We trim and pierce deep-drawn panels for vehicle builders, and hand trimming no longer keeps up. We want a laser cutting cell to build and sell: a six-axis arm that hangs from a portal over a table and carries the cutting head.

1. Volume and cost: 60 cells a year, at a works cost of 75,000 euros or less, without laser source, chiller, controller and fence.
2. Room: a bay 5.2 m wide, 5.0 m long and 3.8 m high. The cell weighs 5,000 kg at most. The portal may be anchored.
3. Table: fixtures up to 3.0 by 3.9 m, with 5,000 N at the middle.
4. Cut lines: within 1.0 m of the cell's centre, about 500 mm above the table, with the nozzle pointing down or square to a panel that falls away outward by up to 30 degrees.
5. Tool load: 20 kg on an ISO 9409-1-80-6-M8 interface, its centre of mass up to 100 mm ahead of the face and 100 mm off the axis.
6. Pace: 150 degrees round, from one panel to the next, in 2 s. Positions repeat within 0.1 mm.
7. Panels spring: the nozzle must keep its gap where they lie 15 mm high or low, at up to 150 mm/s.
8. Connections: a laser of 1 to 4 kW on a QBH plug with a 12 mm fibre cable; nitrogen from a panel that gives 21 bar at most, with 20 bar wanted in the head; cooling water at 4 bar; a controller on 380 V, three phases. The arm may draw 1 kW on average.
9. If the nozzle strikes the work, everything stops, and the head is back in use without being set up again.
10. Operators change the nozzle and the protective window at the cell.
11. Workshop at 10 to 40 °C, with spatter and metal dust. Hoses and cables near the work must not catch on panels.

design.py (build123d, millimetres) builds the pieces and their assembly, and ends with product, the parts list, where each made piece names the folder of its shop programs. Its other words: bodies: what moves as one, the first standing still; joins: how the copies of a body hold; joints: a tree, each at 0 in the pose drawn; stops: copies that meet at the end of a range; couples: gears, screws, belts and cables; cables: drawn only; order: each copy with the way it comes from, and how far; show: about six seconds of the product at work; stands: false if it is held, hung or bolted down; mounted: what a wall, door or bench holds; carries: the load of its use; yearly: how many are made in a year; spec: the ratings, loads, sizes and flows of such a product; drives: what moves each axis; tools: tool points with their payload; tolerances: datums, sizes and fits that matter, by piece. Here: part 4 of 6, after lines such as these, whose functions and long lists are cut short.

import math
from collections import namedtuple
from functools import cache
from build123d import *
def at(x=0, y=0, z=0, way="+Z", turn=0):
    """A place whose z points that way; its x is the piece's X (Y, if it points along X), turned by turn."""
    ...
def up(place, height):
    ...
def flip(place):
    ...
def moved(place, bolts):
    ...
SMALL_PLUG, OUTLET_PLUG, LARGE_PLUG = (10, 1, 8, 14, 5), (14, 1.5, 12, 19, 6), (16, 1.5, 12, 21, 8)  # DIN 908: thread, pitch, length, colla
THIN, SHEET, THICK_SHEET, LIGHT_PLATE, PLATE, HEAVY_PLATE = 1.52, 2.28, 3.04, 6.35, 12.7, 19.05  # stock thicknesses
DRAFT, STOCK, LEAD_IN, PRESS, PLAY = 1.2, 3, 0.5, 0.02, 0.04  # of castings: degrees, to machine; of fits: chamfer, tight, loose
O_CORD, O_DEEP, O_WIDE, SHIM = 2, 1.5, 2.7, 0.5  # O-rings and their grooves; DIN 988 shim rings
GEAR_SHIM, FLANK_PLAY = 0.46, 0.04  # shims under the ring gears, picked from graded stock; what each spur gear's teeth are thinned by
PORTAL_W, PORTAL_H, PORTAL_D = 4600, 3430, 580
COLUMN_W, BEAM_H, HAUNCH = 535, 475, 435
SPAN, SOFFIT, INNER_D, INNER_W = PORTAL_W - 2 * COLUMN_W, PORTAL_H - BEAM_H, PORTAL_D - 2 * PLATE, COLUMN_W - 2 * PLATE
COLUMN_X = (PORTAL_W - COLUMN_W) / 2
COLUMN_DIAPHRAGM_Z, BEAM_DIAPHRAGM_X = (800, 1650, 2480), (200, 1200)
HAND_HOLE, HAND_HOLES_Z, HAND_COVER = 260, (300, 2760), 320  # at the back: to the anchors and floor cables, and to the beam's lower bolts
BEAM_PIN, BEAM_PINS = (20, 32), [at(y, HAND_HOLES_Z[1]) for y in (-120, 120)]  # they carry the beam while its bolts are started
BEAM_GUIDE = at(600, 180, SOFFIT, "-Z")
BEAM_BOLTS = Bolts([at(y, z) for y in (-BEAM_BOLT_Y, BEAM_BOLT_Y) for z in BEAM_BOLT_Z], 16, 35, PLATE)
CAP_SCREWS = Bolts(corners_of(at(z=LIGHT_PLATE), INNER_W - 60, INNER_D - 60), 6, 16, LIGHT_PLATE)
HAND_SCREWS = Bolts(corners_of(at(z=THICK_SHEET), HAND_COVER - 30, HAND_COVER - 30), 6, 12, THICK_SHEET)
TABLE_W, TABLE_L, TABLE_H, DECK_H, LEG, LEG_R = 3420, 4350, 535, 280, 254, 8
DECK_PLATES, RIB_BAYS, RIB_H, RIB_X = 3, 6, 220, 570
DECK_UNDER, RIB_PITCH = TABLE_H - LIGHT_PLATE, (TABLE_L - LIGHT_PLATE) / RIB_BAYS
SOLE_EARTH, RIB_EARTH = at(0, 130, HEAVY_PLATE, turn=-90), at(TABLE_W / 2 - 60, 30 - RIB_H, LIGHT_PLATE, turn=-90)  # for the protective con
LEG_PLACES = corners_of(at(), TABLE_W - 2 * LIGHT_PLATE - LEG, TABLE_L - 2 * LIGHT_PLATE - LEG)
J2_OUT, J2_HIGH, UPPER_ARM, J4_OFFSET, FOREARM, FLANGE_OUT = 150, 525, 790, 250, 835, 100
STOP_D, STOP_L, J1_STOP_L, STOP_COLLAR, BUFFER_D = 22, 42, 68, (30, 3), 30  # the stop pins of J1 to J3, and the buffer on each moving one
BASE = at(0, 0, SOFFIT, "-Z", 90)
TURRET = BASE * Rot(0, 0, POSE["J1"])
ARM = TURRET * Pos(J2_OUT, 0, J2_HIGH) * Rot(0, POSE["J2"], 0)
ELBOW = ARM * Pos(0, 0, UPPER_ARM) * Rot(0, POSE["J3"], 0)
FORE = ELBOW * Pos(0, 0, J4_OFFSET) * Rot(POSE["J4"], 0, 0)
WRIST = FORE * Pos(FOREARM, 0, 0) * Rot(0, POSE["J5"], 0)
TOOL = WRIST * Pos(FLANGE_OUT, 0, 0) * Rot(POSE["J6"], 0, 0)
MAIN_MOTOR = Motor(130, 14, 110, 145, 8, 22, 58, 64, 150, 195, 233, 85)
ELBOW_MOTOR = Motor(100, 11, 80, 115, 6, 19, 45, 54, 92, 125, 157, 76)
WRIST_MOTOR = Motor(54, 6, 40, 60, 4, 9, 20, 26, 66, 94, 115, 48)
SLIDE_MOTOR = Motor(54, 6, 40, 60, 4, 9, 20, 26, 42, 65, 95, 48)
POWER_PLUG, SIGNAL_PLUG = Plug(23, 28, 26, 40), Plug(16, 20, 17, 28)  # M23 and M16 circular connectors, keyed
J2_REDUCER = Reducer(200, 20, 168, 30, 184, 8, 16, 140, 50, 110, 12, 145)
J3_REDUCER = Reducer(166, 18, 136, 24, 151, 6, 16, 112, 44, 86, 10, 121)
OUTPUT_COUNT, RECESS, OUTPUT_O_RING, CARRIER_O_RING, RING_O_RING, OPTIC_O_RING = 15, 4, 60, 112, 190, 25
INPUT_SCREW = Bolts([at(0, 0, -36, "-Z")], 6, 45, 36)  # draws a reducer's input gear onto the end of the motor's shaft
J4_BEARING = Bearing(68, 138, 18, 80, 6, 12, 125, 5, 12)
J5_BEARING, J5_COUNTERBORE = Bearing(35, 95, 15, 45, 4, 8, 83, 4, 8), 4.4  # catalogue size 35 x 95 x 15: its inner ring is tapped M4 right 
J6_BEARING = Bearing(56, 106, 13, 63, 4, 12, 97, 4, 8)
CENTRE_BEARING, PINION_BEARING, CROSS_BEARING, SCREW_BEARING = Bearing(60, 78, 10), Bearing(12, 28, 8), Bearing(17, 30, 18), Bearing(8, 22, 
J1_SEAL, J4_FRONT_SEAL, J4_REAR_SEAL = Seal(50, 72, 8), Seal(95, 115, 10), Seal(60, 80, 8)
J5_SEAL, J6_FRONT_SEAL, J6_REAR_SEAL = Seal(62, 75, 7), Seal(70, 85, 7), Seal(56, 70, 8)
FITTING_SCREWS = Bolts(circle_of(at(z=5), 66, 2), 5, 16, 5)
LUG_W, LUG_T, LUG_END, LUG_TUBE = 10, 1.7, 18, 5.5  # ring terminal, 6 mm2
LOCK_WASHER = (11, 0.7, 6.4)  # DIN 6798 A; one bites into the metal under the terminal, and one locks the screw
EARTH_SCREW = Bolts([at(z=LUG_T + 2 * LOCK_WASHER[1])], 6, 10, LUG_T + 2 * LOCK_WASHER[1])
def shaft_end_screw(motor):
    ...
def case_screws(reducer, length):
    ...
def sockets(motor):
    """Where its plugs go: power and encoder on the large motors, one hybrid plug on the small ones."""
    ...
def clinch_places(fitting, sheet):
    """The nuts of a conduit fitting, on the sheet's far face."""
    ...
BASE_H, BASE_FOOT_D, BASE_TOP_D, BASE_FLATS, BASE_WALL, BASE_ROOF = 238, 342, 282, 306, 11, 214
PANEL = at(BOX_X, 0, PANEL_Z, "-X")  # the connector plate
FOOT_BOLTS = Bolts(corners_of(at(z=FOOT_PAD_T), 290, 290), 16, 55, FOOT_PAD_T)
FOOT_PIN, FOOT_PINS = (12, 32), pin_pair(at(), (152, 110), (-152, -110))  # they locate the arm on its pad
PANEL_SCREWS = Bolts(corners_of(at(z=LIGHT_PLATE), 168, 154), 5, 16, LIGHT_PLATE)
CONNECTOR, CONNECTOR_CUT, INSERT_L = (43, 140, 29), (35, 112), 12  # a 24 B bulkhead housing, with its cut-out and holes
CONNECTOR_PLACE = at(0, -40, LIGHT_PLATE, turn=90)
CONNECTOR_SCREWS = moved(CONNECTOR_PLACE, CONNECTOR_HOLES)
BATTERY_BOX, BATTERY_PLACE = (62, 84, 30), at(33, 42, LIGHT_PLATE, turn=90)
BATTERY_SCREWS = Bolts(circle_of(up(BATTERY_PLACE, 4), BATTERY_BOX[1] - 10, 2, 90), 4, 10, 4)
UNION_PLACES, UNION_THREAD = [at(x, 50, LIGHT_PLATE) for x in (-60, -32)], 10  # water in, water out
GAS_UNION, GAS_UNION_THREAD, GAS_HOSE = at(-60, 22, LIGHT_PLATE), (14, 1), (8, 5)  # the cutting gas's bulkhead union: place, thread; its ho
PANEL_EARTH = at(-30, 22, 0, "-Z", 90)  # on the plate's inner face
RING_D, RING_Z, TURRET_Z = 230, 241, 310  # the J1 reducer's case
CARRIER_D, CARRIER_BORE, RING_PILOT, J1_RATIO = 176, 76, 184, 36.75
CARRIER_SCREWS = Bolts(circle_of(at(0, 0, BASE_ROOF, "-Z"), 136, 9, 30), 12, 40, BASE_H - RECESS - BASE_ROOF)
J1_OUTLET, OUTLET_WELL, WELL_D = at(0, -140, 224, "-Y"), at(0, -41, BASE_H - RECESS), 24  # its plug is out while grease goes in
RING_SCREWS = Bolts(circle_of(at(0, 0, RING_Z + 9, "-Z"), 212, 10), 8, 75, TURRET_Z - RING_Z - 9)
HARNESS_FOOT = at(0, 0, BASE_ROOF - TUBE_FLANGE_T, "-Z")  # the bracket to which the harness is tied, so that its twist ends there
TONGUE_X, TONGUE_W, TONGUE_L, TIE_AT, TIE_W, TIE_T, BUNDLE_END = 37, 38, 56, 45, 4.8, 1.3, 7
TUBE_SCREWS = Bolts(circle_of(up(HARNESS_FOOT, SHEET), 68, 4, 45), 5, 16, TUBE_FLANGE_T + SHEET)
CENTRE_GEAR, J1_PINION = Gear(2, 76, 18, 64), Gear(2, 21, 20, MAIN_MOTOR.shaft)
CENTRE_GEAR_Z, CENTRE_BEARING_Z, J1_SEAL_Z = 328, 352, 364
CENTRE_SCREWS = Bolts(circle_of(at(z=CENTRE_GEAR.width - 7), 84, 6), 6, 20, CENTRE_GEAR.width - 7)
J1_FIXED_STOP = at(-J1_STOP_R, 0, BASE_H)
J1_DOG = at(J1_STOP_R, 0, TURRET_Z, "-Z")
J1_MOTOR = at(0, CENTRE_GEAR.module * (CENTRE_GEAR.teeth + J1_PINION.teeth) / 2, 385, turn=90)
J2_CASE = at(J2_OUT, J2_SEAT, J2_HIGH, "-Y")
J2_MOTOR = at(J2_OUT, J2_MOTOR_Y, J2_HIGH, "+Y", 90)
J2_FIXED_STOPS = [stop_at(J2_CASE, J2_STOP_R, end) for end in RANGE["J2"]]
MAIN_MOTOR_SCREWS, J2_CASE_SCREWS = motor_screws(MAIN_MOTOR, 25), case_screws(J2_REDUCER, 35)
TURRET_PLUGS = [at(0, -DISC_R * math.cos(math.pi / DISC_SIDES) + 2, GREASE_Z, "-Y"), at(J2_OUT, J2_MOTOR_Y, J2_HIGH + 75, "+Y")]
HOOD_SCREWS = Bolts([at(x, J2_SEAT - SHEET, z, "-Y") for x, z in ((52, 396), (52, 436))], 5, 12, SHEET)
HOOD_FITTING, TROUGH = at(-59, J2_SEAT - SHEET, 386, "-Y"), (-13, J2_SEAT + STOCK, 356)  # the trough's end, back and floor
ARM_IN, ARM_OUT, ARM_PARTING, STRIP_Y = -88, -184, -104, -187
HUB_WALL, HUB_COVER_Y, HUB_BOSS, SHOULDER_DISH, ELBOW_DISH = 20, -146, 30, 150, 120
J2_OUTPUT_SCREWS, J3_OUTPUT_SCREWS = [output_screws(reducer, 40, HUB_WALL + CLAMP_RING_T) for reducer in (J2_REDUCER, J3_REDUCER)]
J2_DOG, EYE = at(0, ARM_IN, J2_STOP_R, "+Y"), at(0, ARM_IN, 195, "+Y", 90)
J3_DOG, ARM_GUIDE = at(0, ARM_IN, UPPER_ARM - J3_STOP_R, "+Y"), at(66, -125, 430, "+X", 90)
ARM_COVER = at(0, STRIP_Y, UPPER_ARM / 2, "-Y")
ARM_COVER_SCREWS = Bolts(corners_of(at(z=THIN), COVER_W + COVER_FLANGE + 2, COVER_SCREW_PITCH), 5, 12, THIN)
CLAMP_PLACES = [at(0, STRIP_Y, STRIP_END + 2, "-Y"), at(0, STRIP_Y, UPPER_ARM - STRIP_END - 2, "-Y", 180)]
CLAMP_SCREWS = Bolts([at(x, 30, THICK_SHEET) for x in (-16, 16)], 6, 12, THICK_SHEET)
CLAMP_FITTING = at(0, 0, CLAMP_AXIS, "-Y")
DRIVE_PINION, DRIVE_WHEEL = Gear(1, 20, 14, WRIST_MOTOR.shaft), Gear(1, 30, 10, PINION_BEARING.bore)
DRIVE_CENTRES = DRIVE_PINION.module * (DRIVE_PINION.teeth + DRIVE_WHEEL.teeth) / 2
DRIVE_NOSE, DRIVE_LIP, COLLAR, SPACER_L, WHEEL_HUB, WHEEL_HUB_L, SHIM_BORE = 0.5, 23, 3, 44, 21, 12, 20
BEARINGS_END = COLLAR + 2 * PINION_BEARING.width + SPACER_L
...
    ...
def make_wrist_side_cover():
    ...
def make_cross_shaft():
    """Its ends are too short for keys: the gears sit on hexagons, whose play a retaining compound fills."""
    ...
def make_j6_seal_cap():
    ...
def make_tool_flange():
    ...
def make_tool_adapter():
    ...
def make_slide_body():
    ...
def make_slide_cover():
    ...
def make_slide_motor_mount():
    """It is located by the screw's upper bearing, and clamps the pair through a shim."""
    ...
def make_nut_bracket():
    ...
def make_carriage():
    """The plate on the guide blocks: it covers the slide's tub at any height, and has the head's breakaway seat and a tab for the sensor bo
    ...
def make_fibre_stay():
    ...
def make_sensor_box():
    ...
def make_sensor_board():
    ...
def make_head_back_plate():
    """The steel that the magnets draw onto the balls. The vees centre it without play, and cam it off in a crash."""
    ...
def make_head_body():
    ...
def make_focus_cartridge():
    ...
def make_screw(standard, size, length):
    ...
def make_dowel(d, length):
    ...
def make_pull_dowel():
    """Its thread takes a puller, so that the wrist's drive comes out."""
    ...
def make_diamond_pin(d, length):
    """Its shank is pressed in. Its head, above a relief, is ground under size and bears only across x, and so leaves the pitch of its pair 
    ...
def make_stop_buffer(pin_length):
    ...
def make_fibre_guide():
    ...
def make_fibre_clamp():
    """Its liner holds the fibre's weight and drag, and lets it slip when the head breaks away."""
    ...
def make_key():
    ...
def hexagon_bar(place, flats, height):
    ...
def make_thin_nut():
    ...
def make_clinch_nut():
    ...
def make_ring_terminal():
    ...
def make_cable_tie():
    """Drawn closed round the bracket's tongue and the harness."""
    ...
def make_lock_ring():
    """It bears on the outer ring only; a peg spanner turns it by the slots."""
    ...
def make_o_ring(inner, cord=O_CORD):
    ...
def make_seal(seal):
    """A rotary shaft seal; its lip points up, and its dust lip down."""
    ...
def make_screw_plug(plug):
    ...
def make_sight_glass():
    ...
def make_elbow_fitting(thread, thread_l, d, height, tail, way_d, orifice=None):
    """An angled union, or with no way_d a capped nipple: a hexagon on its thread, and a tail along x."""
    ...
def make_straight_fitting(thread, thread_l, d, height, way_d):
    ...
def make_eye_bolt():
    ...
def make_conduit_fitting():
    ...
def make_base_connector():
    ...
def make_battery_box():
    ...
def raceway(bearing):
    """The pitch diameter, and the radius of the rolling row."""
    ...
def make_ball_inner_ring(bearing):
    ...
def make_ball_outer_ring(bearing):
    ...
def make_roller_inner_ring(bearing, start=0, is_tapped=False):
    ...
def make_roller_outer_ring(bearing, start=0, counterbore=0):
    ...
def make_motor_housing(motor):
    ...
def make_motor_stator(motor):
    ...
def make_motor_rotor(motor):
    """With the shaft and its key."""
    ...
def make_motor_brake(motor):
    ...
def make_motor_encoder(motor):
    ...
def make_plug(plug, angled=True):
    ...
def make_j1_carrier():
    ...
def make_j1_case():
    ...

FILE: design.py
def make_j1_input():
    """The hollow sun gear, with the seat of the centre gear and its bearing."""
    inside, top, pilot = J1_SEAL.shaft + 4, CENTRE_BEARING_Z + CENTRE_BEARING.width, CENTRE_GEAR.bore - PLAY
    with BuildPart() as sun:
        turned([(inside, RING_Z), (CARRIER_BORE - 2 * PLAY, RING_Z), (CARRIER_BORE - 2 * PLAY, TURRET_Z - 2 + PLAY), (96, TURRET_Z - 2 + PLAY), (96, CENTRE_GEAR_Z), (pilot, CENTRE_GEAR_Z), (pilot, CENTRE_BEARING_Z), (CENTRE_BEARING.bore, CENTRE_BEARING_Z), (CENTRE_BEARING.bore, top, -LEAD_IN), (inside, top)])
        tapped(moved(at(z=CENTRE_GEAR_Z), CENTRE_SCREWS))
    return sun.part


def main_bearing_row(reducer, play):
    d = reducer.output + play
    return [(d, -reducer.body_l), (d, -16), (d + 12, -10), (d + 12, 2), (d, 8)]


def make_reducer_case(reducer):
    with BuildPart() as case:
        turned([*main_bearing_row(reducer, PLAY), (reducer.output + PLAY, reducer.flange_t), (reducer.flange, reducer.flange_t, -1), (reducer.flange, 0), (reducer.body - PLAY, 0), (reducer.body - PLAY, -reducer.body_l, -1)])
        cleared(case_screws(reducer, 0))
        o_groove(at(way="-Z"), reducer.body + 1)
    return case.part


def make_reducer_output(reducer, motor, screws):
    hub, pinion = motor.shaft + 16 + 1, motor.shaft + 1
    with BuildPart() as output:
        turned([*main_bearing_row(reducer, -PLAY), (reducer.output - PLAY, reducer.output_l, -LEAD_IN), (pinion, reducer.output_l), (pinion, 7), (hub, 7), (hub, -reducer.body_l)])
        tapped(screws)
        o_groove(at(z=reducer.output_l), OUTPUT_O_RING)
    return output.part


def make_reducer_input(motor):
    """The input gear, bored for the motor's shaft; it stands as the motor does."""
    hub, mouth, floor = motor.shaft + 16, -0.2 * motor.shaft_l, -motor.shaft_l
    with BuildPart() as gear:
        turned([(motor.shaft, mouth, -LEAD_IN), (hub, mouth, -1), (hub, floor - 3), (motor.shaft, floor - 3), (motor.shaft, floor - INPUT_SCREW.grip, -1), (0, floor - INPUT_SCREW.grip), (0, floor), (motor.shaft, floor)])
        cleared(shaft_end_screw(motor))
        keyway(at(z=floor), motor.shaft, mouth - floor)
    return gear.part


def make_hypoid_pinion(hypoid):
    head, journal, tip = hypoid.head_d, PINION_BEARING.bore, math.sqrt((hypoid.teeth_from / 2) ** 2 - hypoid.offset**2) - hypoid.back
    with BuildPart() as pinion:
        turned([(0, tip), (0.8 * head, tip), (head, tip + 14), (head, 0), (16, 0), (16, COLLAR), (journal, COLLAR), (journal, NUT_Z - 0.5), (10, NUT_Z - 0.5), (10, NUT_Z + 5, -0.5), (0, NUT_Z + 5)])
        key_form(at(z=KEY_Z), journal, KEY_L, Mode.SUBTRACT)
    return pinion.part


def make_j4_ring_gear():
    web, land = J4_INNER_SCREWS.seats[0].position.X, raceway(J4_BEARING)[0] - 9
    with BuildPart() as ring:
        turned([(J4_BEARING.bore, web), (J4_HYPOID.teeth_from - 2, web), (J4_HYPOID.teeth_from, J4_RING_X), (J4_HYPOID.ring_d, J4_RING_X, -1), (J4_HYPOID.ring_d, J4_BEARING_X - 1), (land, J4_BEARING_X - 1), (land, J4_BEARING_X - GEAR_SHIM), (J4_BEARING.bore, J4_BEARING_X - GEAR_SHIM, -LEAD_IN)], at(way="+X"))
        cleared(J4_INNER_SCREWS)
    return ring.part


def make_j5_ring_gear():
    """Its hub carries the cross shaft's outer bearing; its lip and a shim leave the pair no end play."""
    web, face, lip = J5_INNER_SCREWS.seats[0].position.Y, J5_RING_Y + WRIST_RING_T, CROSS_BEARING.od - 3
    pilot, mouth, floor = J5_BEARING.bore - PLAY / 2, TRUNNION_END + 1, CROSS_SEAT_END + SHIM
    with BuildPart() as ring:
        turned([(pilot, mouth, -LEAD_IN), (pilot, J5_RING_Y + GEAR_SHIM), (TRUNNION_D, J5_RING_Y + GEAR_SHIM), (TRUNNION_D, J5_RING_Y + 0.7), (WRIST_HYPOID.ring_d, J5_RING_Y + 0.7), (WRIST_HYPOID.ring_d, face, -1), (WRIST_HYPOID.teeth_from, face),
                (WRIST_HYPOID.teeth_from - 2, web), (J5_HUB_D, web), (J5_HUB_D, J5_HUB_END, -LEAD_IN), (lip, J5_HUB_END), (lip, floor), (CROSS_BEARING.od, floor), (CROSS_BEARING.od, mouth, -LEAD_IN)], at(way="+Y"))
        cleared(J5_INNER_SCREWS)
    return ring.part


def make_j6_ring_gear():
    face, web = J6_RING_END - WRIST_RING_T, J6_RING_END - END_WEB
    with BuildPart() as ring:
        turned([(0, J6_RING_END), (WRIST_HYPOID.ring_d, J6_RING_END, -1), (WRIST_HYPOID.ring_d, face, -1), (WRIST_HYPOID.teeth_from, face), (WRIST_HYPOID.teeth_from - 2, face + 2), (CROSS_COLLAR, face + 2), (CROSS_COLLAR, CROSS_SEAT_END + SHIM), (0, CROSS_SEAT_END + SHIM)], at(way="+Y"))
        hex_socket(at(0, CROSS_SEAT_END, 0, "-Y"), CROSS_FLATS + 2 * PLAY, web - CROSS_SEAT_END)
        countersunk(CROSS_SCREWS._replace(seats=CROSS_SCREWS.seats[1:]))
    return ring.part


def make_bevel_pinion():
    web = BEVEL_FACE + END_WEB
    with BuildPart() as pinion:
        turned([(0, BEVEL_FACE), (2 * BEVEL_FACE / BEVEL_RATIO, BEVEL_FACE), (2 * BEVEL_HEEL / BEVEL_RATIO, BEVEL_HEEL), (CROSS_COLLAR, BEVEL_HEEL + 2), (CROSS_COLLAR, CROSS_Y - SHIM), (0, CROSS_Y - SHIM)], at(way="+Y"))
        hex_socket(at(0, CROSS_Y, 0, "+Y"), CROSS_FLATS + 2 * PLAY, CROSS_Y - web)
        countersunk(CROSS_SCREWS._replace(seats=CROSS_SCREWS.seats[:1]))
    return pinion.part


def make_bevel_wheel():
    toe, heel = BEVEL_FACE / BEVEL_RATIO + MESH_GAP, BEVEL_HEEL / BEVEL_RATIO + MESH_GAP
    with BuildPart() as wheel:
        turned([(J6_BEARING.bore, toe), (2 * BEVEL_FACE, toe), (2 * BEVEL_HEEL, heel), (2 * BEVEL_HEEL + 4, heel + 4), (2 * BEVEL_HEEL + 4, heel + 9), (J6_FRONT_SEAL.shaft, heel + 12), (J6_FRONT_SEAL.shaft, J6_BEARING_X - GEAR_SHIM), (J6_BEARING.bore, J6_BEARING_X - GEAR_SHIM, -LEAD_IN)], at(way="+X"))
        tapped(J6_INNER_SCREWS)
    return wheel.part


def make_wear_sleeve():
    return revolved(sleeve(TRUNNION_D, J5_SEAL.shaft, J5_BEARING_Y - WRIST_FLAT - 0.5))


# ================================================================ bought: the slide's and the head's parts
def rail_section(play=0):
    half = RAIL_W / 2 + play
    return [(-half, 0), (half, 0), (half, 4), (half - 1, 5), (half, 6), (half, RAIL_H + play), (-half, RAIL_H + play), (-half, 6), (1 - half, 5), (-half, 4)]


def make_rail():
    with BuildPart() as rail:
        prism(rail_section(), at(-RAIL_L / 2, way="+X"), RAIL_L)
        cleared(RAIL_SCREWS, RAIL_H)
    return rail.part


def make_guide_block():
    with BuildPart() as guide:
        block(-GUIDE_L / 2, GUIDE_L / 2, -GUIDE_W / 2, GUIDE_W / 2, 3, GUIDE_H)
        prism(rail_section(PLAY), at(-GUIDE_L / 2, way="+X"), GUIDE_L, mode=Mode.SUBTRACT)
        bore([up(seat, -GUIDE_SCREWS.grip) for seat in GUIDE_SCREWS.seats], GUIDE_SCREWS.size, 4)
    return guide.part


def make_ball_screw():
    journal_end = SCREW_Z[1] + 2 * SCREW_BEARING.width + LOCK_NUT_H + 1
    return revolved([(0, SCREW_Z[0]), (SCREW_D, SCREW_Z[0], -1), (SCREW_D, SCREW_Z[1]), (SCREW_BEARING.bore, SCREW_Z[1]), (SCREW_BEARING.bore, journal_end, -0.5), (SCREW_END_D, journal_end), (SCREW_END_D, SCREW_TOP, -0.5), (0, SCREW_TOP)])


def make_ball_nut():
    with BuildPart() as nut:
        turned([(SCREW_D + PLAY, -NUT_FLANGE_T), (NUT_FLANGE, -NUT_FLANGE_T), (NUT_FLANGE, 0), (NUT_D - PLAY, 0), (NUT_D - PLAY, NUT_L - NUT_FLANGE_T, -LEAD_IN), (SCREW_D + PLAY, NUT_L - NUT_FLANGE_T)], SCREW_AXIS)
        block(0, 80, -NUT_FLATS / 2, NUT_FLATS / 2, -NUT_L, NUT_L, Mode.INTERSECT)
        cleared(NUT_SCREWS)
    return nut.part


def make_slide_buffer():
    return revolved(sleeve(*SLIDE_BUFFER))


def make_lock_nut():
    with BuildPart() as nut:
        rod(at(), 12, 1)
        hexagon_bar(at(z=1), 12, LOCK_NUT_H - 1)
        bore([at(z=LOCK_NUT_H)], SCREW_BEARING.bore, LOCK_NUT_H)
    return nut.part


def make_coupling():
    low, high = COUPLING_Z
    middle = (low + high) / 2
    with BuildPart() as coupling:
        turned([(SCREW_END_D, low), (COUPLING_D, low, -0.5), (COUPLING_D, middle - 5), (COUPLING_D - 4, middle - 5), (COUPLING_D - 4, middle + 5), (COUPLING_D, middle + 5), (COUPLING_D, high, -0.5), (SLIDE_MOTOR.shaft, high), (SLIDE_MOTOR.shaft, middle), (SCREW_END_D, middle)])
        keyway(at(z=middle, turn=180), SLIDE_MOTOR.shaft, high - middle)
    return coupling.part


def make_disc(d, thickness, bore_d=0):
    return revolved([(bore_d, 0), (d, 0), (d, thickness), (bore_d, thickness)])


def make_lens(focal, d=OPTIC_D):
    """Plano-convex, with a flat rim."""
    radius, clear = focal * (SILICA_INDEX - 1), d / 2 - 1.5
    sag = radius - math.sqrt(radius**2 - clear**2)
    with BuildPart() as lens:
        rod(at(), d, LENS_EDGE)
        with BuildSketch(Plane.XZ) as cap:
            with BuildLine():
                TangentArc((0, LENS_EDGE + sag), (clear, LENS_EDGE), tangent=(1, 0))
                Polyline((clear, LENS_EDGE), (0, LENS_EDGE), (0, LENS_EDGE + sag))
            make_face()
        revolve(cap.sketch, Axis.Z)
    return lens.part


def make_lens_ring():
    with BuildPart() as ring:
        turned([(FOCUS_D - 2.5, 0), (LENS_THREAD[0], 0, -0.3), (LENS_THREAD[0], LENS_RING_H, -0.3), (FOCUS_D - 2.5, LENS_RING_H)])
        prism(centred(LENS_THREAD[0] + 2, 1), at(z=LENS_RING_H), -0.8, mode=Mode.SUBTRACT)
    return ring.part


def make_fibre_socket():
    """Takes a QBH fibre plug."""
    foot, top, nose = HEAD_Z[1], HEAD_Z[1] + HEAD_FLANGE_T, TOP_WINDOW_Z + WINDOW_T + WINDOW_GAP
    with BuildPart() as socket:
        turned([(BEAM_BORE, nose), (OPTIC_D, nose, -0.3), (OPTIC_D, foot), (HEAD_FLANGE, foot), (HEAD_FLANGE, top, -0.5), (SOCKET_D - 5, top), (SOCKET_D - 5, top + 14), (SOCKET_D, top + 14), (SOCKET_D, SOCKET_TOP - 10, -1),
                (SOCKET_D - 7, SOCKET_TOP - 10), (SOCKET_D - 7, SOCKET_TOP, -1), (19, SOCKET_TOP), (19, top), (BEAM_BORE, foot)])
        cleared(SOCKET_SCREWS)
    return socket.part


def make_seat_ball():
    with BuildPart() as ball:
        Sphere(BALL_D / 2)
    return ball.part


def make_seat_switch():
    length, side = SWITCH
    with BuildPart() as switch:
        prism(oblong(-side / 2, length - side / 2, -side / 2, side / 2, 0.5), at(z=-side - SUNK_IN), side)
    return switch.part


def make_lanyard_eye():
    across, t, end, ferrule = EYELET
    with BuildPart() as eye:
        prism([(-across / 2, -across / 2, 3.9), (across / 2, -across / 2), (end - 6, -1), (end - 6, 1), (across / 2, across / 2), (-across / 2, across / 2, 3.9)], at(), t)
        rod(at(end, 0, ferrule / 2, "-X"), ferrule, 7)
        bore([at(end, 0, ferrule / 2, "+X")], 2, 5)
        bore([at(z=t)], 4.3, t)
    return eye.part


def make_window_seal():
    """Drawn as fitted; its spring and the gas press its lips on the window and on the slot's floor."""
    (inside, high), (groove, low, wide), lip = WINDOW_SEAL, SEAL_GROOVE, 0.7
    rib = [(OPTIC_D, low + 0.05), (groove - 0.4, low + 0.05), (groove - 0.4, low + 0.5), (OPTIC_D, low + wide)]
    return revolved([(inside, 0, -0.3), (OPTIC_D, 0, -0.5), *rib, (OPTIC_D, high), (inside, high), (inside, high - lip), (OPTIC_D - 2, high - lip), (OPTIC_D - 2, lip), (inside, lip)])


def make_drawer_knob():
    size, length = KNOB_SCREW.size, KNOB_SCREW.length
    return revolved([(0, -length), (size, -length, -0.4), (size, 0), (8, 0), (8, 6), (16, 6, -0.4), (16, 9.5, -0.4), (0, 9.5)])


def make_centring_screw():
    """It stands on its flat point."""
    with BuildPart() as screw:
        turned([(0, 0), (CENTRING_THREAD, 0, -0.75), (CENTRING_THREAD, CENTRING_SCREW_L, -0.4), (0, CENTRING_SCREW_L)])
        hex_socket(at(z=CENTRING_SCREW_L), 2, 2.5)
    return screw.part


def make_spring_plunger():
    """It stands on its pin, which is drawn half pressed in."""
    with BuildPart() as plunger:
        turned([(0, 0), (1.8, 0, -0.5), (1.8, 0.8), (CENTRING_THREAD, 0.8, -0.4), (CENTRING_THREAD, 0.8 + PLUNGER_L, -0.4), (0, 0.8 + PLUNGER_L)])
        hex_socket(at(z=0.8 + PLUNGER_L), 2, 2)
    return plunger.part


def make_sensor_jack():
    """Its insulated centre stem stands out past the shell, across the contact pin's bore."""
    (thread_d, _, thread_l), (stem, stem_l) = JACK_THREAD, JACK_STEM
    with BuildPart() as jack:
        hexagon_bar(at(), 8, JACK_L / 2)
        turned([(0, -stem_l), (stem, -stem_l), (stem, -thread_l - 1), (4, -thread_l - 1), (4, -thread_l), (thread_d, -thread_l), (thread_d, 0), (7, 0), (7, JACK_L, -1), (3, JACK_L), (3, 2), (0, 2)])
    return jack.part


def make_contact_pin():
    """Drawn as fitted, with each plunger pressed in by 1."""
    sleeve_d = CONTACT_D - PLAY
    return revolved([(0, 0), (1, 0), (1, 0.3), (sleeve_d, 0.3), (sleeve_d, CONTACT_L - 2.5), (1, CONTACT_L - 2.5), (1, CONTACT_L), (0, CONTACT_L)])


def make_ceramic_ring():
    rim, rim_t, neck = CERAMIC
    with BuildPart() as ring:
        turned([(10, SENSOR_END), (rim, SENSOR_END), (rim, SENSOR_END - rim_t), (neck, SENSOR_END - rim_t), (neck, NOZZLE_Z), (NOZZLE_THREAD, NOZZLE_Z), (NOZZLE_THREAD, NOZZLE_Z + 8), (10, NOZZLE_Z + 8)])
        o_groove(at(z=SENSOR_END), CERAMIC_O_RING)
    return ring.part


# ================================================================ where the copies stand
ENDS = [Rot(0, 0, 0), Rot(0, 0, 180)]
COLUMNS = [Pos(x, 0, 0) for x in (COLUMN_X, -COLUMN_X)]
FRONT_PLATE, BACK_PLATE = at(0, PLATE - PORTAL_D / 2, 0, "-Y"), at(0, PORTAL_D / 2, 0, "-Y")
INNER_SIDE, CAP_AT = at(SPAN / 2, way="+X"), at(z=PORTAL_H - LIGHT_PLATE)
HAND_COVERS = [column * BACK_PLATE * at(0, z, 0, "-Z") for column in COLUMNS for z in HAND_HOLES_Z]
PANEL_AT = BASE * PANEL
CROSS_RIBS = [at(0, (RIB_BAYS / 2 - k) * RIB_PITCH + LIGHT_PLATE / 2, DECK_UNDER, "-Y") for k in range(1, RIB_BAYS)]
EARTHS = [PANEL_AT * PANEL_EARTH, *[column * SOLE_EARTH for column in COLUMNS], CROSS_RIBS[2] * RIB_EARTH]
MAIN_MOTORS = [TURRET * J1_MOTOR, TURRET * J2_MOTOR]
J3_MOTOR_AT, J2_CASE_AT, J3_CASE_AT = ELBOW * J3_MOTOR, TURRET * J2_CASE, ELBOW * J3_CASE
HUB_COVERS = [ARM * at(0, HUB_COVER_Y, z, "-Y") for z in (0, UPPER_ARM)]
J2_OUTPUT, J3_OUTPUT = [ARM * at(0, ARM_IN - RECESS + reducer.output_l, z, "-Y") for z, reducer in ((0, J2_REDUCER), (UPPER_ARM, J3_REDUCER))]

BRACKETS = [ARM * place for place in CLAMP_PLACES]
FITTINGS = [TURRET * HOOD_FITTING, *[bracket * CLAMP_FITTING for bracket in BRACKETS], ELBOW * ELBOW_FITTING]
DRIVES = [ELBOW * J4_DRIVE, *[FORE * drive for drive in WRIST_DRIVES]]  # of J4, J5 and J6
PINION_SHAFTS = [drive * Rot(0, 0, 180 / DRIVE_WHEEL.teeth) for drive in DRIVES]
SMALL_ROTORS = [drive * Pos(DRIVE_CENTRES, 0, DRIVE_TOP + THIN) for drive in DRIVES]
SMALL_MOTORS = [SMALL_ROTORS[0], *[FORE * motor for motor in WRIST_MOTORS]]
PINION_BEARINGS = [up(drive, z) for drive in DRIVES for z in (COLLAR, COLLAR + PINION_BEARING.width + SPACER_L)]
CROSS_BEARINGS = [WRIST * at(0, y, 0, "+Y") for y in (CROSS_Y, CROSS_SEAT_END - CROSS_BEARING.width)]
SLIDE_MOTOR_PLACE, SCREW_AT, RAILS = TOOL * SLIDE_MOTOR_AT, TOOL * SCREW_AXIS, [TOOL * rail for rail in RAIL_PLACES]
SCREW_BEARINGS = [up(SCREW_AT, SCREW_Z[1] + k * SCREW_BEARING.width) for k in (0, 1)]
BOX_AT, HEAD_AT = TOOL * SENSOR_AT, TOOL * HEAD
POWER_SOCKETS = [*[motor * sockets(MAIN_MOTOR)[0] * Rot(0, 0, turn) for motor, turn in zip(MAIN_MOTORS, (180, 0))], J3_MOTOR_AT * sockets(ELBOW_MOTOR)[0]]
SIGNAL_SOCKETS = [*[motor * sockets(MAIN_MOTOR)[1] * Rot(0, 0, turn) for motor, turn in zip(MAIN_MOTORS, (180, 0))], J3_MOTOR_AT * sockets(ELBOW_MOTOR)[1], SMALL_MOTORS[0] * sockets(WRIST_MOTOR)[0], SLIDE_MOTOR_PLACE * sockets(SLIDE_MOTOR)[0]]
REAR_SOCKETS = [motor * sockets(WRIST_MOTOR)[0] for motor in SMALL_MOTORS[1:]]
HEAD_PORTS = [HEAD_AT * port for port in (GAS_PORT, *WATER_PORTS)]
STOP_PINS = [*[TURRET * stop for stop in J2_FIXED_STOPS], ARM * J2_DOG, *[ELBOW * stop for stop in J3_FIXED_STOPS], ARM * J3_DOG]
PIN_PAIRS = [[frame * up(pin, -PIN_L / 2) for pin in pair] for frame, pair in ((FORE, SEAM_PINS), (FORE, BLOCK_PINS), (TOOL, SLIDE_PINS))]
FOOT_PIN_PLACES = [BASE * up(pin, -FOOT_PIN[1] / 2) for pin in FOOT_PINS]
FIBRE_GUIDES = [BEAM_GUIDE, ARM * ARM_GUIDE]
LANYARD_EYES = [frame * place for frame, place in zip((TOOL, HEAD_AT), LANYARD_PLACES)]
# Screws and nuts in the arm go in with thread lock. J1 to J3 and the wrist run in grease, J4 in oil; plugs, screws that open into these
# rooms, and the joint faces of the wrist and of the gear lids get a liquid sealant, which is not drawn
CAP, BUTTON, SUNK = "ISO4762", "ISO7380", "ISO10642"
SCREWS = {  # standard, pattern, and the places that have that pattern
    "Beam bolt": (CAP, BEAM_BOLTS, [end * up(INNER_SIDE, PLATE) for end in ENDS]),
    "Column cap screw": (SUNK, CAP_SCREWS, [column * CAP_AT for column in COLUMNS]),
    "Hand hole screw": (BUTTON, HAND_SCREWS, HAND_COVERS),
    "Earth screw": (CAP, EARTH_SCREW, EARTHS),
    "Foot bolt": (CAP, FOOT_BOLTS, [BASE]),
    "Connector plate screw": (BUTTON, PANEL_SCREWS, [PANEL_AT]),
    "Connector screw": (CAP, CONNECTOR_SCREWS, [PANEL_AT]),
    "Battery box screw": (CAP, BATTERY_SCREWS, [PANEL_AT]),
    "J1 carrier screw": (CAP, CARRIER_SCREWS, [BASE]),
    "Cable tube screw": (CAP, TUBE_SCREWS, [BASE]),
    "J1 case screw": (CAP, RING_SCREWS, [TURRET]),
    "Centre gear screw": (CAP, CENTRE_SCREWS, [up(TURRET, CENTRE_GEAR_Z)]),
    "Main motor screw": (CAP, MAIN_MOTOR_SCREWS, MAIN_MOTORS),
    "Input gear screw": (CAP, INPUT_SCREW, [up(MAIN_MOTORS[1], -MAIN_MOTOR.shaft_l), up(J3_MOTOR_AT, -ELBOW_MOTOR.shaft_l)]),
    "J2 case screw": (CAP, J2_CASE_SCREWS, [J2_CASE_AT]),
    "J2 output screw": (CAP, J2_OUTPUT_SCREWS, [J2_OUTPUT]),
    "Hood screw": (BUTTON, HOOD_SCREWS, [TURRET]),
    "Fitting screw": (BUTTON, FITTING_SCREWS, FITTINGS),
    "Bracket screw with thread lock": (BUTTON, CLAMP_SCREWS, BRACKETS),
    "Cable cover screw": (BUTTON, ARM_COVER_SCREWS, [ARM * ARM_COVER]),
    "J3 output screw": (CAP, J3_OUTPUT_SCREWS, [J3_OUTPUT]),
    "J3 case screw": (CAP, J3_CASE_SCREWS, [J3_CASE_AT]),
    "Elbow motor screw": (CAP, ELBOW_MOTOR_SCREWS, [J3_MOTOR_AT]),
    "J4 motor screw": (CAP, DRIVE_MOTOR_SCREWS, SMALL_MOTORS[:1]),
    "Wrist motor screw": (CAP, WRIST_MOTOR_SCREWS, [FORE]),
    "J4 housing screw": (CAP, J4_BLOCK_SCREWS, DRIVES[:1]),
    "J4 bearing screw": (CAP, J4_OUTER_SCREWS, [ELBOW]),
    "J4 ring screw": (CAP, J4_INNER_SCREWS, [FORE]),
    "J4 cover screw": (CAP, J4_COVER_SCREWS, [ELBOW]),
    "Guard screw": (BUTTON, GUARD_SCREWS, [ELBOW]),
    "Seam screw": (CAP, SEAM_SCREWS, [FORE]),
    "Tunnel screw with thread lock": (BUTTON, TUNNEL_SCREWS, [FORE]),
    "Pinion housing screw": (SUNK, BLOCK_SCREWS, [FORE]),
    "J5 bearing screw": (CAP, J5_OUTER_SCREWS, [FORE]),
    "J5 ring screw": (CAP, J5_INNER_SCREWS, [WRIST]),
    "Trunnion screw with thread lock": (CAP, TRUNNION_SCREWS, [WRIST]),
    "Side cover screw": (BUTTON, SIDE_COVER_SCREWS, [WRIST * WRIST_SIDE]),
    "Lid screw": (CAP, LID_SCREWS, [FORE]),
    "Cross shaft screw": (SUNK, CROSS_SCREWS, [WRIST]),
    "J6 bearing screw": (CAP, J6_OUTER_SCREWS, [WRIST]),
    "J6 wheel screw": (CAP, J6_INNER_SCREWS, [WRIST]),
    "Adapter screw with thread lock": (CAP, TOOL_SCREWS, [TOOL]),
    "Slide screw": (CAP, SLIDE_SCREWS, [TOOL]),
    "Slide cover screw": (BUTTON, SLIDE_COVER_SCREWS, [TOOL * side for side in SLIDE_SIDES]),
    "Rail screw": (CAP, RAIL_SCREWS, RAILS),
    "Slide motor screw": (CAP, SLIDE_MOTOR_SCREWS, [SLIDE_MOTOR_PLACE]),
    "Ball nut screw": (CAP, NUT_SCREWS, [TOOL]),
    "Guide screw": (CAP, GUIDE_SCREWS, RAILS),
    "Nut bracket screw": (CAP, BRACKET_SCREWS, [TOOL]),
    "Stay screw with thread lock": (CAP, STAY_SCREWS, [TOOL]),
    "Board screw": (CAP, BOARD_SCREWS, [BOX_AT]),
    "Sensor box screw": (CAP, SENSOR_BOX_SCREWS, [BOX_AT]),
    "Back plate screw": (SUNK, BACK_SCREWS, [HEAD_AT]),
    "Socket screw": (CAP, SOCKET_SCREWS, [HEAD_AT]),
    "Sensor body screw": (CAP, SENSOR_SCREWS, [HEAD_AT]),
    "Drawer screw": (CAP, DRAWER_SCREWS, [HEAD_AT * DRAWER]),
    "Focus clamp screw": (CAP, FOCUS_SCREWS, [HEAD_AT]),
    "Lanyard screw with thread lock": (BUTTON, LANYARD_SCREW, LANYARD_EYES),
}


def seats_of(name):
    _, bolts, places = SCREWS[name]
    return [place * seat for place in places for seat in bolts.seats]


def screws(name):
    standard, bolts, _ = SCREWS[name]
    return copies(make_screw(standard, bolts.size, bolts.length), seats_of(name))


def copies(piece, places):
    return [place * piece for place in places]


def o_rings(inner, faces):
    return copies(make_o_ring(inner), [up(face, -O_DEEP / 2) for face in faces])


if __name__ == "__main__":
    J4_BEARING_AT, J5_BEARING_AT, J6_BEARING_AT = FORE * at(J4_BEARING_X + J4_BEARING.width, way="-X"), FORE * up(J5_AXIS, J5_BEARING_Y), WRIST * at(J6_BEARING_X, way="+X")
    assembly = Compound(children=[
        *copies(make_column_sole(), COLUMNS),  # Column sole
        *copies(make_column_front(), [column * FRONT_PLATE for column in COLUMNS]),  # Column front
        *copies(make_column_back(), [column * BACK_PLATE for column in COLUMNS]),  # Column back
        *copies(make_column_inner_side(), [end * INNER_SIDE for end in ENDS]),  # Column inner side
        *copies(make_column_outer_side(), [end * up(INNER_SIDE, COLUMN_W - PLATE) for end in ENDS]),  # Column outer side
        *copies(make_column_diaphragm(), [up(column, z) for column in COLUMNS for z in COLUMN_DIAPHRAGM_Z]),  # Column diaphragm
        *copies(make_column_rim(), [column * up(CAP_AT, -PLATE) for column in COLUMNS]),  # Column rim
        *copies(make_column_cap(), [column * CAP_AT for column in COLUMNS]),  # Column cap
        *screws("Column cap screw"),  # Column cap screw
        *copies(make_hand_hole_cover(), HAND_COVERS),  # Hand hole cover
        *screws("Hand hole screw"),  # Hand hole screw
        *copies(make_beam_face(), [end * Pos(0, 0, SOFFIT) * FRONT_PLATE for end in ENDS[::-1]]),  # Beam face
        at(z=PORTAL_H - PLATE) * make_beam_top(),  # Beam top-1
        at(z=SOFFIT) * make_beam_bottom(),  # Beam bottom-1
        at(z=SOFFIT) * make_arm_pad(),  # Arm pad-1
        *copies(make_haunch_plate(), [end * Pos(SPAN / 2 - HAUNCH, 0, SOFFIT) * Rot(0, 45, 0) for end in ENDS]),  # Haunch plate
        *copies(make_beam_end(), [end * up(INNER_SIDE, -HEAVY_PLATE) for end in ENDS]),  # Beam end
        *copies(make_beam_diaphragm(), [end * at(x, 0, SOFFIT + BEAM_H / 2, "+X") for end in ENDS for x in BEAM_DIAPHRAGM_X]),  # Beam diaphragm
        *screws("Beam bolt"),  # Beam bolt
        *copies(make_dowel(*BEAM_PIN), [end * up(INNER_SIDE * pin, -HEAVY_PLATE) for end in ENDS for pin in BEAM_PINS]),  # Beam dowel
        *copies(make_fibre_guide(), FIBRE_GUIDES),  # Fibre guide

        *copies(make_deck_plate(), [at(0, TABLE_L / 2 - k * TABLE_L / DECK_PLATES, DECK_UNDER) for k in range(DECK_PLATES)]),  # Deck plate
        *copies(make_end_skirt(), [end * at(0, TABLE_L / 2, DECK_UNDER, "-Y") for end in ENDS]),  # End skirt
        *copies(make_side_skirt(), [end * at(-TABLE_W / 2, s * (TABLE_L / 2 - LIGHT_PLATE) / 2, DECK_UNDER, "+X") for end in ENDS for s in (1, -1)]),  # Side skirt
        *copies(make_cross_rib(), CROSS_RIBS),  # Cross rib
        *copies(make_long_rib(), [at(x - LIGHT_PLATE / 2, ((RIB_BAYS - 1) / 2 - k) * RIB_PITCH, DECK_UNDER, "+X") for k in range(RIB_BAYS) for x in (-RIB_X, RIB_X)]),  # Long rib
        *copies(make_table_leg(), LEG_PLACES),  # Table leg
        *copies(make_table_foot(), LEG_PLACES),  # Table foot

        BASE * make_base(),  # Base-1
        BASE * J1_OUTLET * make_screw_plug(OUTLET_PLUG),  # Outlet plug-1
        *screws("Foot bolt"),  # Foot bolt
        FOOT_PIN_PLACES[0] * make_dowel(*FOOT_PIN),  # Foot dowel-1
        FOOT_PIN_PLACES[1] * make_diamond_pin(*FOOT_PIN),  # Foot diamond pin-1
        PANEL_AT * make_connector_plate(),  # Connector plate-1
        *screws("Connector plate screw"),  # Connector plate screw
        PANEL_AT * CONNECTOR_PLACE * make_base_connector(),  # Base connector-1
        *screws("Connector screw"),  # Connector screw
        PANEL_AT * BATTERY_PLACE * make_battery_box(),  # Battery box-1
        *screws("Battery box screw"),  # Battery box screw
        *copies(make_straight_fitting(UNION_THREAD, INSERT_L, 14, 18, 6), [PANEL_AT * place for place in UNION_PLACES]),  # Bulkhead union
        PANEL_AT * GAS_UNION * make_straight_fitting(GAS_UNION_THREAD[0], INSERT_L, 17, 26, GAS_HOSE[0]),  # Gas union-1
        BASE * make_cable_tube(),  # Cable tube-1
        BASE * HARNESS_FOOT * make_harness_bracket(),  # Harness bracket-1
        BASE * up(HARNESS_FOOT, TIE_AT) * make_cable_tie(),  # Cable tie-1
        *copies(make_ring_terminal(), [up(place, LOCK_WASHER[1]) for place in EARTHS]),  # Ring terminal
        *copies(make_disc(*LOCK_WASHER), [up(place, z) for place in EARTHS for z in (0, LOCK_WASHER[1] + LUG_T)]),  # Earth lock washer
        *screws("Earth screw"),  # Earth screw
        *screws("Cable tube screw"),  # Cable tube screw
        BASE * make_j1_carrier(),  # J1 reducer carrier-1
        TURRET * make_j1_case(),  # J1 reducer case-1
        TURRET * make_j1_input(),  # J1 reducer input-1
        *o_rings(CARRIER_O_RING, [BASE * at(0, 0, BASE_H - RECESS, "-Z")]),  # Carrier O-ring
        *o_rings(RING_O_RING, [up(TURRET, TURRET_Z)]),  # J1 case O-ring
        *screws("J1 carrier screw"),  # J1 carrier screw
        *screws("J1 case screw"),  # J1 case screw
        up(TURRET, CENTRE_GEAR_Z) * make_centre_gear(),  # Centre gear-1
        *screws("Centre gear screw"),  # Centre gear screw
        up(TURRET, CENTRE_BEARING_Z) * make_ball_inner_ring(CENTRE_BEARING),  # Centre bearing inner ring-1
        up(TURRET, CENTRE_BEARING_Z) * make_ball_outer_ring(CENTRE_BEARING),  # Centre bearing outer ring-1
        flip(up(TURRET, J1_SEAL_Z + J1_SEAL.width)) * make_seal(J1_SEAL),  # J1 seal-1
        *copies(make_long_stop_pin(), [BASE * J1_FIXED_STOP, TURRET * J1_DOG]),  # Long stop pin
        TURRET * J1_DOG * make_stop_buffer(J1_STOP_L),  # Long stop buffer-1
        *copies(make_stop_pin(), STOP_PINS),  # Stop pin
        *copies(make_stop_buffer(STOP_L), [ARM * J2_DOG, ARM * J3_DOG]),  # Stop buffer

        TURRET * make_turret(),  # Turret-1

        *copies(make_screw_plug(SMALL_PLUG), [*[TURRET * plug for plug in TURRET_PLUGS], ELBOW * ELBOW_PLUG, *[FORE * plug for plug in LID_PLUGS], WRIST * up(WRIST_SIDE, SIDE_COVER_T), ELBOW * J4_VENT]),  # Grease plug
        *copies(make_motor_housing(MAIN_MOTOR), MAIN_MOTORS),  # Main motor housing
        *copies(make_motor_stator(MAIN_MOTOR), MAIN_MOTORS),  # Main motor stator
        *copies(make_motor_rotor(MAIN_MOTOR), MAIN_MOTORS),  # Main motor rotor
        *copies(make_motor_brake(MAIN_MOTOR), MAIN_MOTORS),  # Main motor brake
        *copies(make_motor_encoder(MAIN_MOTOR), MAIN_MOTORS),  # Main motor encoder
        *o_rings(MAIN_MOTOR.pilot + 2, map(flip, MAIN_MOTORS)),  # Main motor O-ring
        *screws("Main motor screw"),  # Main motor screw
        up(MAIN_MOTORS[0], -MAIN_MOTOR.shaft_l) * make_j1_pinion(),  # J1 pinion-1
        *copies(make_plug(POWER_PLUG), POWER_SOCKETS),  # Power plug
        *copies(make_plug(SIGNAL_PLUG), SIGNAL_SOCKETS),  # Angled plug
        *copies(make_plug(SIGNAL_PLUG, angled=False), REAR_SOCKETS),  # Straight plug
        TURRET * make_turret_hood(),  # Turret hood-1
        *screws("Hood screw"),  # Hood screw
        *copies(make_conduit_fitting(), FITTINGS),  # Conduit fitting
        *copies(make_clinch_nut(), [*clinch_places(FITTINGS[1], THICK_SHEET), *clinch_places(FITTINGS[2], THICK_SHEET), clinch_places(FITTINGS[0], SHEET)[0]]),  # Clinch nut
        *screws("Fitting screw"),  # Fitting screw
        J2_CASE_AT * make_reducer_case(J2_REDUCER),  # J2 reducer case-1
        J2_OUTPUT * make_reducer_output(J2_REDUCER, MAIN_MOTOR, J2_OUTPUT_SCREWS),  # J2 reducer output-1
        MAIN_MOTORS[1] * make_reducer_input(MAIN_MOTOR),  # J2 reducer input-1
        *o_rings(J2_REDUCER.body + 1, [flip(J2_CASE_AT)]),  # J2 case O-ring
        *o_rings(OUTPUT_O_RING, [up(J2_OUTPUT, J2_REDUCER.output_l), up(J3_OUTPUT, J3_REDUCER.output_l)]),  # Output O-ring
        *screws("Input gear screw"),  # Input gear screw
        *screws("J2 case screw"),  # J2 case screw
        *screws("J2 output screw"),  # J2 output screw
        up(J2_OUTPUT, J2_REDUCER.output_l + HUB_WALL) * make_j2_clamp_ring(),  # J2 clamp ring-1

        ARM * make_upper_arm(),  # Upper arm-1
        HUB_COVERS[0] * make_shoulder_cover(),  # Shoulder cover-1
        HUB_COVERS[1] * make_elbow_cover(),  # Elbow cover-1
        *copies(make_screw_plug(LARGE_PLUG), [up(cover, THIN) for cover in HUB_COVERS]),  # Hub plug
        ARM * EYE * make_eye_bolt(),  # Eye bolt-1
        ARM * ARM_COVER * make_arm_cable_cover(),  # Arm cable cover-1
        *screws("Cable cover screw"),  # Cable cover screw
        *copies(make_conduit_bracket(), BRACKETS),  # Conduit bracket
        *screws("Bracket screw with thread lock"),  # Bracket screw with thread lock
        J3_CASE_AT * make_reducer_case(J3_REDUCER),  # J3 reducer case-1
        J3_OUTPUT * make_reducer_output(J3_REDUCER, ELBOW_MOTOR, J3_OUTPUT_SCREWS),  # J3 reducer output-1
        J3_MOTOR_AT * make_reducer_input(ELBOW_MOTOR),  # J3 reducer input-1
        *o_rings(J3_REDUCER.body + 1, [flip(J3_CASE_AT)]),  # J3 case O-ring
        *screws("J3 case screw"),  # J3 case screw
        *screws("J3 output screw"),  # J3 output screw
        up(J3_OUTPUT, J3_REDUCER.output_l + HUB_WALL) * make_j3_clamp_ring(),  # J3 clamp ring-1

        ELBOW * make_elbow_housing(),  # Elbow housing-1
        J3_MOTOR_AT * make_motor_housing(ELBOW_MOTOR),  # Elbow motor housing-1
        J3_MOTOR_AT * make_motor_stator(ELBOW_MOTOR),  # Elbow motor stator-1
        J3_MOTOR_AT * make_motor_rotor(ELBOW_MOTOR),  # Elbow motor rotor-1
        J3_MOTOR_AT * make_motor_brake(ELBOW_MOTOR),  # Elbow motor brake-1
        J3_MOTOR_AT * make_motor_encoder(ELBOW_MOTOR),  # Elbow motor encoder-1
        *o_rings(ELBOW_MOTOR.pilot + 2, [flip(J3_MOTOR_AT)]),  # Elbow motor O-ring
        *screws("Elbow motor screw"),  # Elbow motor screw
        ELBOW * SIGHT_GLASS * make_sight_glass(),  # Sight glass-1
        ELBOW * OIL_NIPPLE * make_elbow_fitting(LARGE_PLUG[0], 6, 19, 58, 34, 0),  # Oil nipple-1
        J4_BEARING_AT * make_roller_outer_ring(J4_BEARING, counterbore=6),  # J4 bearing outer ring-1
        J4_BEARING_AT * make_roller_inner_ring(J4_BEARING),  # J4 bearing inner ring-1
        *screws("J4 bearing screw"),  # J4 bearing screw
        FORE * at(J4_FRONT, way="-X") * make_seal(J4_FRONT_SEAL),  # J4 front seal-1
        FORE * at(J4_BACK + RECESS - J4_REAR_SEAL.width, way="+X") * make_seal(J4_REAR_SEAL),  # J4 rear seal-1
        ELBOW * make_j4_rear_cover(),  # J4 rear cover-1
        *o_rings(J4_COVER_O_RING, [ELBOW * up(J4_AXIS, J4_BACK)]),  # J4 cover O-ring
        *screws("J4 cover screw"),  # J4 cover screw
        FORE * make_j4_hub(),  # J4 hub-1
        FORE * make_j4_ring_gear(),  # J4 ring gear-1
        FORE * at(J4_BEARING_X, way="-X") * make_j4_ring_shim(),  # J4 ring shim-1
        *screws("J4 ring screw"),  # J4 ring screw
        DRIVES[0] * make_j4_pinion_housing(),  # J4 pinion housing-1
        up(DRIVES[0], SPIGOT_GROOVE_Z + O_WIDE / 2) * make_o_ring(SPIGOT_O_RING),  # Spigot O-ring-1
        *screws("J4 housing screw"),  # J4 housing screw
        up(DRIVES[0], DRIVE_TOP) * make_j4_gear_lid(),  # J4 gear lid-1
        ELBOW * make_motor_guard(),  # Motor guard-1
        *screws("Guard screw"),  # Guard screw

        PINION_SHAFTS[0] * make_hypoid_pinion(J4_HYPOID),  # J4 hypoid pinion-1
        PINION_SHAFTS[1] * make_hypoid_pinion(WRIST_HYPOID),  # J5 hypoid pinion-1
        PINION_SHAFTS[2] * make_hypoid_pinion(WRIST_HYPOID),  # J6 hypoid pinion-1
        *copies(make_ball_inner_ring(PINION_BEARING), PINION_BEARINGS),  # Pinion bearing inner ring
        *copies(make_ball_outer_ring(PINION_BEARING), PINION_BEARINGS),  # Pinion bearing outer ring
        *copies(make_inner_spacer(), [up(drive, COLLAR + PINION_BEARING.width) for drive in DRIVES]),  # Inner spacer
        *copies(make_outer_spacer(), [up(drive, COLLAR + PINION_BEARING.width) for drive in DRIVES]),  # Outer spacer
        *copies(make_disc(PINION_BEARING.od - 0.2, SHIM, SHIM_BORE), [up(drive, COLLAR - SHIM) for drive in DRIVES]),  # Pinion shim
        *copies(make_lock_ring(), [up(drive, BEARINGS_END) for drive in DRIVES]),  # Lock ring
        *copies(make_key(), [up(shaft, KEY_Z) for shaft in PINION_SHAFTS]),  # Key
        *copies(make_drive_wheel(), [up(shaft, WHEEL_Z) for shaft in PINION_SHAFTS]),  # Drive wheel
        *copies(make_thin_nut(), [up(shaft, NUT_Z) for shaft in PINION_SHAFTS]),  # Pinion nut
        *copies(make_drive_pinion(), [up(rotor, -WRIST_MOTOR.shaft_l) for rotor in SMALL_ROTORS]),  # Drive pinion
        *copies(make_motor_housing(WRIST_MOTOR), SMALL_MOTORS),  # Wrist motor housing
        *copies(make_motor_stator(WRIST_MOTOR), SMALL_MOTORS),  # Wrist motor stator
        *copies(make_motor_rotor(WRIST_MOTOR), SMALL_ROTORS),  # Wrist motor rotor
        *copies(make_motor_brake(WRIST_MOTOR), SMALL_MOTORS),  # Wrist motor brake
        *copies(make_motor_encoder(WRIST_MOTOR), SMALL_MOTORS),  # Wrist motor encoder
        *o_rings(WRIST_MOTOR.pilot + 2, map(flip, SMALL_MOTORS)),  # Wrist motor O-ring
        *screws("J4 motor screw"),  # J4 motor screw
        *screws("Wrist motor screw"),  # Wrist motor screw

        FORE * make_forearm(),  # Forearm-1
        FORE * make_wrist_gear_case(),  # Wrist gear case-1
        *screws("Seam screw"),  # Seam screw
        *copies(make_pull_dowel(), [pair[0] for pair in PIN_PAIRS]),  # Dowel
        *copies(make_diamond_pin(PIN_D + PRESS, PIN_L), [pair[1] for pair in PIN_PAIRS]),  # Diamond pin
        FORE * make_cable_tunnel(),  # Cable tunnel-1
        *screws("Tunnel screw with thread lock"),  # Tunnel screw with thread lock
        FORE * make_wrist_pinion_housing(),  # Wrist pinion housing-1
        FORE * make_wrist_gear_lid(),  # Wrist gear lid-1
        *screws("Pinion housing screw"),  # Pinion housing screw
        FORE * make_wrist_lid(),  # Wrist lid-1
        FORE * make_wrist_bulkhead_seal(),  # Wrist bulkhead seal-1
        *screws("Lid screw"),  # Lid screw
        FORE * up(J5_AXIS, CASE_BOSS_Y) * make_seal(J5_SEAL),  # J5 seal-1
        J5_BEARING_AT * make_roller_outer_ring(J5_BEARING, 22.5, J5_COUNTERBORE),  # J5 bearing outer ring-1
        WRIST * at(0, J5_BEARING_Y, 0, "+Y") * make_roller_inner_ring(J5_BEARING, 22.5, is_tapped=True),  # J5 bearing inner ring-1
        *screws("J5 bearing screw"),  # J5 bearing screw

        WRIST * make_wrist_housing(),  # Wrist housing-1
        *screws("Trunnion screw with thread lock"),  # Trunnion screw with thread lock
        WRIST * WRIST_SIDE * make_wrist_side_cover(),  # Wrist side cover-1
        *screws("Side cover screw"),  # Side cover screw
        WRIST * at(0, WRIST_FLAT, 0, "+Y") * make_wear_sleeve(),  # Wear sleeve-1
        WRIST * make_j5_ring_gear(),  # J5 ring gear-1
        WRIST * at(0, J5_RING_Y, 0, "+Y") * make_j5_ring_shim(),  # J5 ring shim-1
        WRIST * at(0, CROSS_SEAT_END, 0, "+Y") * make_disc(CROSS_BEARING.od - 0.2, SHIM, CROSS_SHIM_BORE),  # Cross bearing shim-1
        *copies(make_disc(CROSS_COLLAR, SHIM, 15), [WRIST * at(0, y, 0, "+Y") for y in (CROSS_Y - SHIM, CROSS_SEAT_END)]),  # Cross shaft shim
        *screws("J5 ring screw"),  # J5 ring screw
        WRIST * make_cross_shaft(),  # Cross shaft-1
        *copies(make_ball_inner_ring(CROSS_BEARING), CROSS_BEARINGS),  # Cross bearing inner ring
        *copies(make_ball_outer_ring(CROSS_BEARING), CROSS_BEARINGS),  # Cross bearing outer ring
        WRIST * make_j6_ring_gear(),  # J6 ring gear-1
        WRIST * make_bevel_pinion(),  # Bevel pinion-1
        *screws("Cross shaft screw"),  # Cross shaft screw
        WRIST * make_bevel_wheel(),  # Bevel wheel-1
        up(J6_BEARING_AT, -GEAR_SHIM) * make_bevel_wheel_shim(),  # Bevel wheel shim-1
        J6_BEARING_AT * make_roller_outer_ring(J6_BEARING, 22.5),  # J6 bearing outer ring-1
        J6_BEARING_AT * make_roller_inner_ring(J6_BEARING, 15),  # J6 bearing inner ring-1
        WRIST * make_j6_seal_cap(),  # J6 seal cap-1
        WRIST * at(CAP_END - 3, way="-X") * make_seal(J6_FRONT_SEAL),  # J6 front seal-1
        WRIST * at(WRIST_BACK, way="+X") * make_seal(J6_REAR_SEAL),  # J6 rear seal-1
        *screws("J6 bearing screw"),  # J6 bearing screw
        WRIST * make_tool_flange(),  # Tool flange-1
        *screws("J6 wheel screw"),  # J6 wheel screw

        TOOL * make_tool_adapter(),  # Tool adapter-1
        TOOL * up(TOOL_DOWEL, -10) * make_dowel(TOOL_PIN, 20),  # Flange dowel-1
        *screws("Adapter screw with thread lock"),  # Adapter screw with thread lock
        TOOL * make_slide_body(),  # Slide body-1
        *screws("Slide screw"),  # Slide screw
        *copies(make_slide_cover(), [TOOL * side for side in SLIDE_SIDES]),  # Slide cover
        *screws("Slide cover screw"),  # Slide cover screw
        *copies(make_rail(), RAILS),  # Rail
        *copies(make_guide_block(), RAILS),  # Guide block
        *screws("Rail screw"),  # Rail screw
        *copies(make_slide_buffer(), [up(SCREW_AT, z) for z in (SCREW_ROOM_Z[0], SCREW_ROOM_Z[1] - SLIDE_BUFFER[2])]),  # Slide buffer
        SCREW_AT * make_ball_screw(),  # Ball screw-1
        TOOL * make_ball_nut(),  # Ball nut-1
        TOOL * make_nut_bracket(),  # Nut bracket-1
        *screws("Ball nut screw"),  # Ball nut screw
        *copies(make_ball_inner_ring(SCREW_BEARING), SCREW_BEARINGS),  # Screw bearing inner ring
        *copies(make_ball_outer_ring(SCREW_BEARING), SCREW_BEARINGS),  # Screw bearing outer ring
        up(SCREW_BEARINGS[1], SCREW_BEARING.width) * make_lock_nut(),  # Lock nut-1
        up(SCREW_BEARINGS[1], SCREW_BEARING.width) * make_disc(SCREW_BEARING.od - 0.2, SHIM, SCREW_SHIM_BORE),  # Screw bearing shim-1
        SCREW_AT * make_coupling(),  # Coupling-1
        TOOL * make_slide_motor_mount(),  # Slide motor mount-1
        SLIDE_MOTOR_PLACE * make_motor_housing(SLIDE_MOTOR),  # Slide motor housing-1
        SLIDE_MOTOR_PLACE * make_motor_stator(SLIDE_MOTOR),  # Slide motor stator-1
        SLIDE_MOTOR_PLACE * make_motor_rotor(SLIDE_MOTOR),  # Slide motor rotor-1
        SLIDE_MOTOR_PLACE * make_motor_brake(SLIDE_MOTOR),  # Slide motor brake-1
        SLIDE_MOTOR_PLACE * make_motor_encoder(SLIDE_MOTOR),  # Slide motor encoder-1
        *screws("Slide motor screw"),  # Slide motor screw
        TOOL * make_carriage(),  # Carriage-1
        *screws("Guide screw"),  # Guide screw
        *screws("Nut bracket screw"),  # Nut bracket screw
        TOOL * make_fibre_stay(),  # Fibre stay-1
        *screws("Stay screw with thread lock"),  # Stay screw with thread lock
        TOOL * FIBRE_CLAMP * make_fibre_clamp(),  # Fibre clamp-1
        *copies(make_disc(MAGNET_D, MAGNET_T), [TOOL * up(place, -SUNK_IN - MAGNET_T) for place in MAGNET_PLACES]),  # Magnet
        *copies(make_seat_ball(), [TOOL * up(ball, BALL_CENTRE) for ball in SEAT_BALLS]),  # Seat ball
        TOOL * SWITCH_AT * make_seat_switch(),  # Seat switch-1
        *copies(make_lanyard_eye(), LANYARD_EYES),  # Lanyard eye
        *screws("Lanyard screw with thread lock"),  # Lanyard screw with thread lock
        *copies(make_disc(5, STANDOFF, 3.2), [up(seat, -BOARD_SCREWS.grip) for seat in seats_of("Board screw")]),  # Board spacer
        up(BOX_AT, STANDOFF) * make_sensor_board(),  # Sensor board-1
        *screws("Board screw"),  # Board screw
        BOX_AT * make_sensor_box(),  # Sensor box-1
        *copies(make_straight_fitting(GLAND_THREAD, 6, 11, 14, 5), [BOX_AT * gland for gland in GLAND_PLACES]),  # Cable gland
        *screws("Sensor box screw"),  # Sensor box screw

        HEAD_AT * make_head_body(),  # Head body-1
        HEAD_AT * make_head_back_plate(),  # Head back plate-1
        *screws("Back plate screw"),  # Back plate screw
        up(HEAD_AT, FOCUS_Z) * make_lens(FOCUS_F, FOCUS_D),  # Focus lens-1
        flip(up(HEAD_AT, COLLIMATOR_Z + LENS_EDGE)) * make_lens(COLLIMATOR_F),  # Collimating lens-1
        HEAD_AT * make_focus_cartridge(),  # Focus cartridge-1
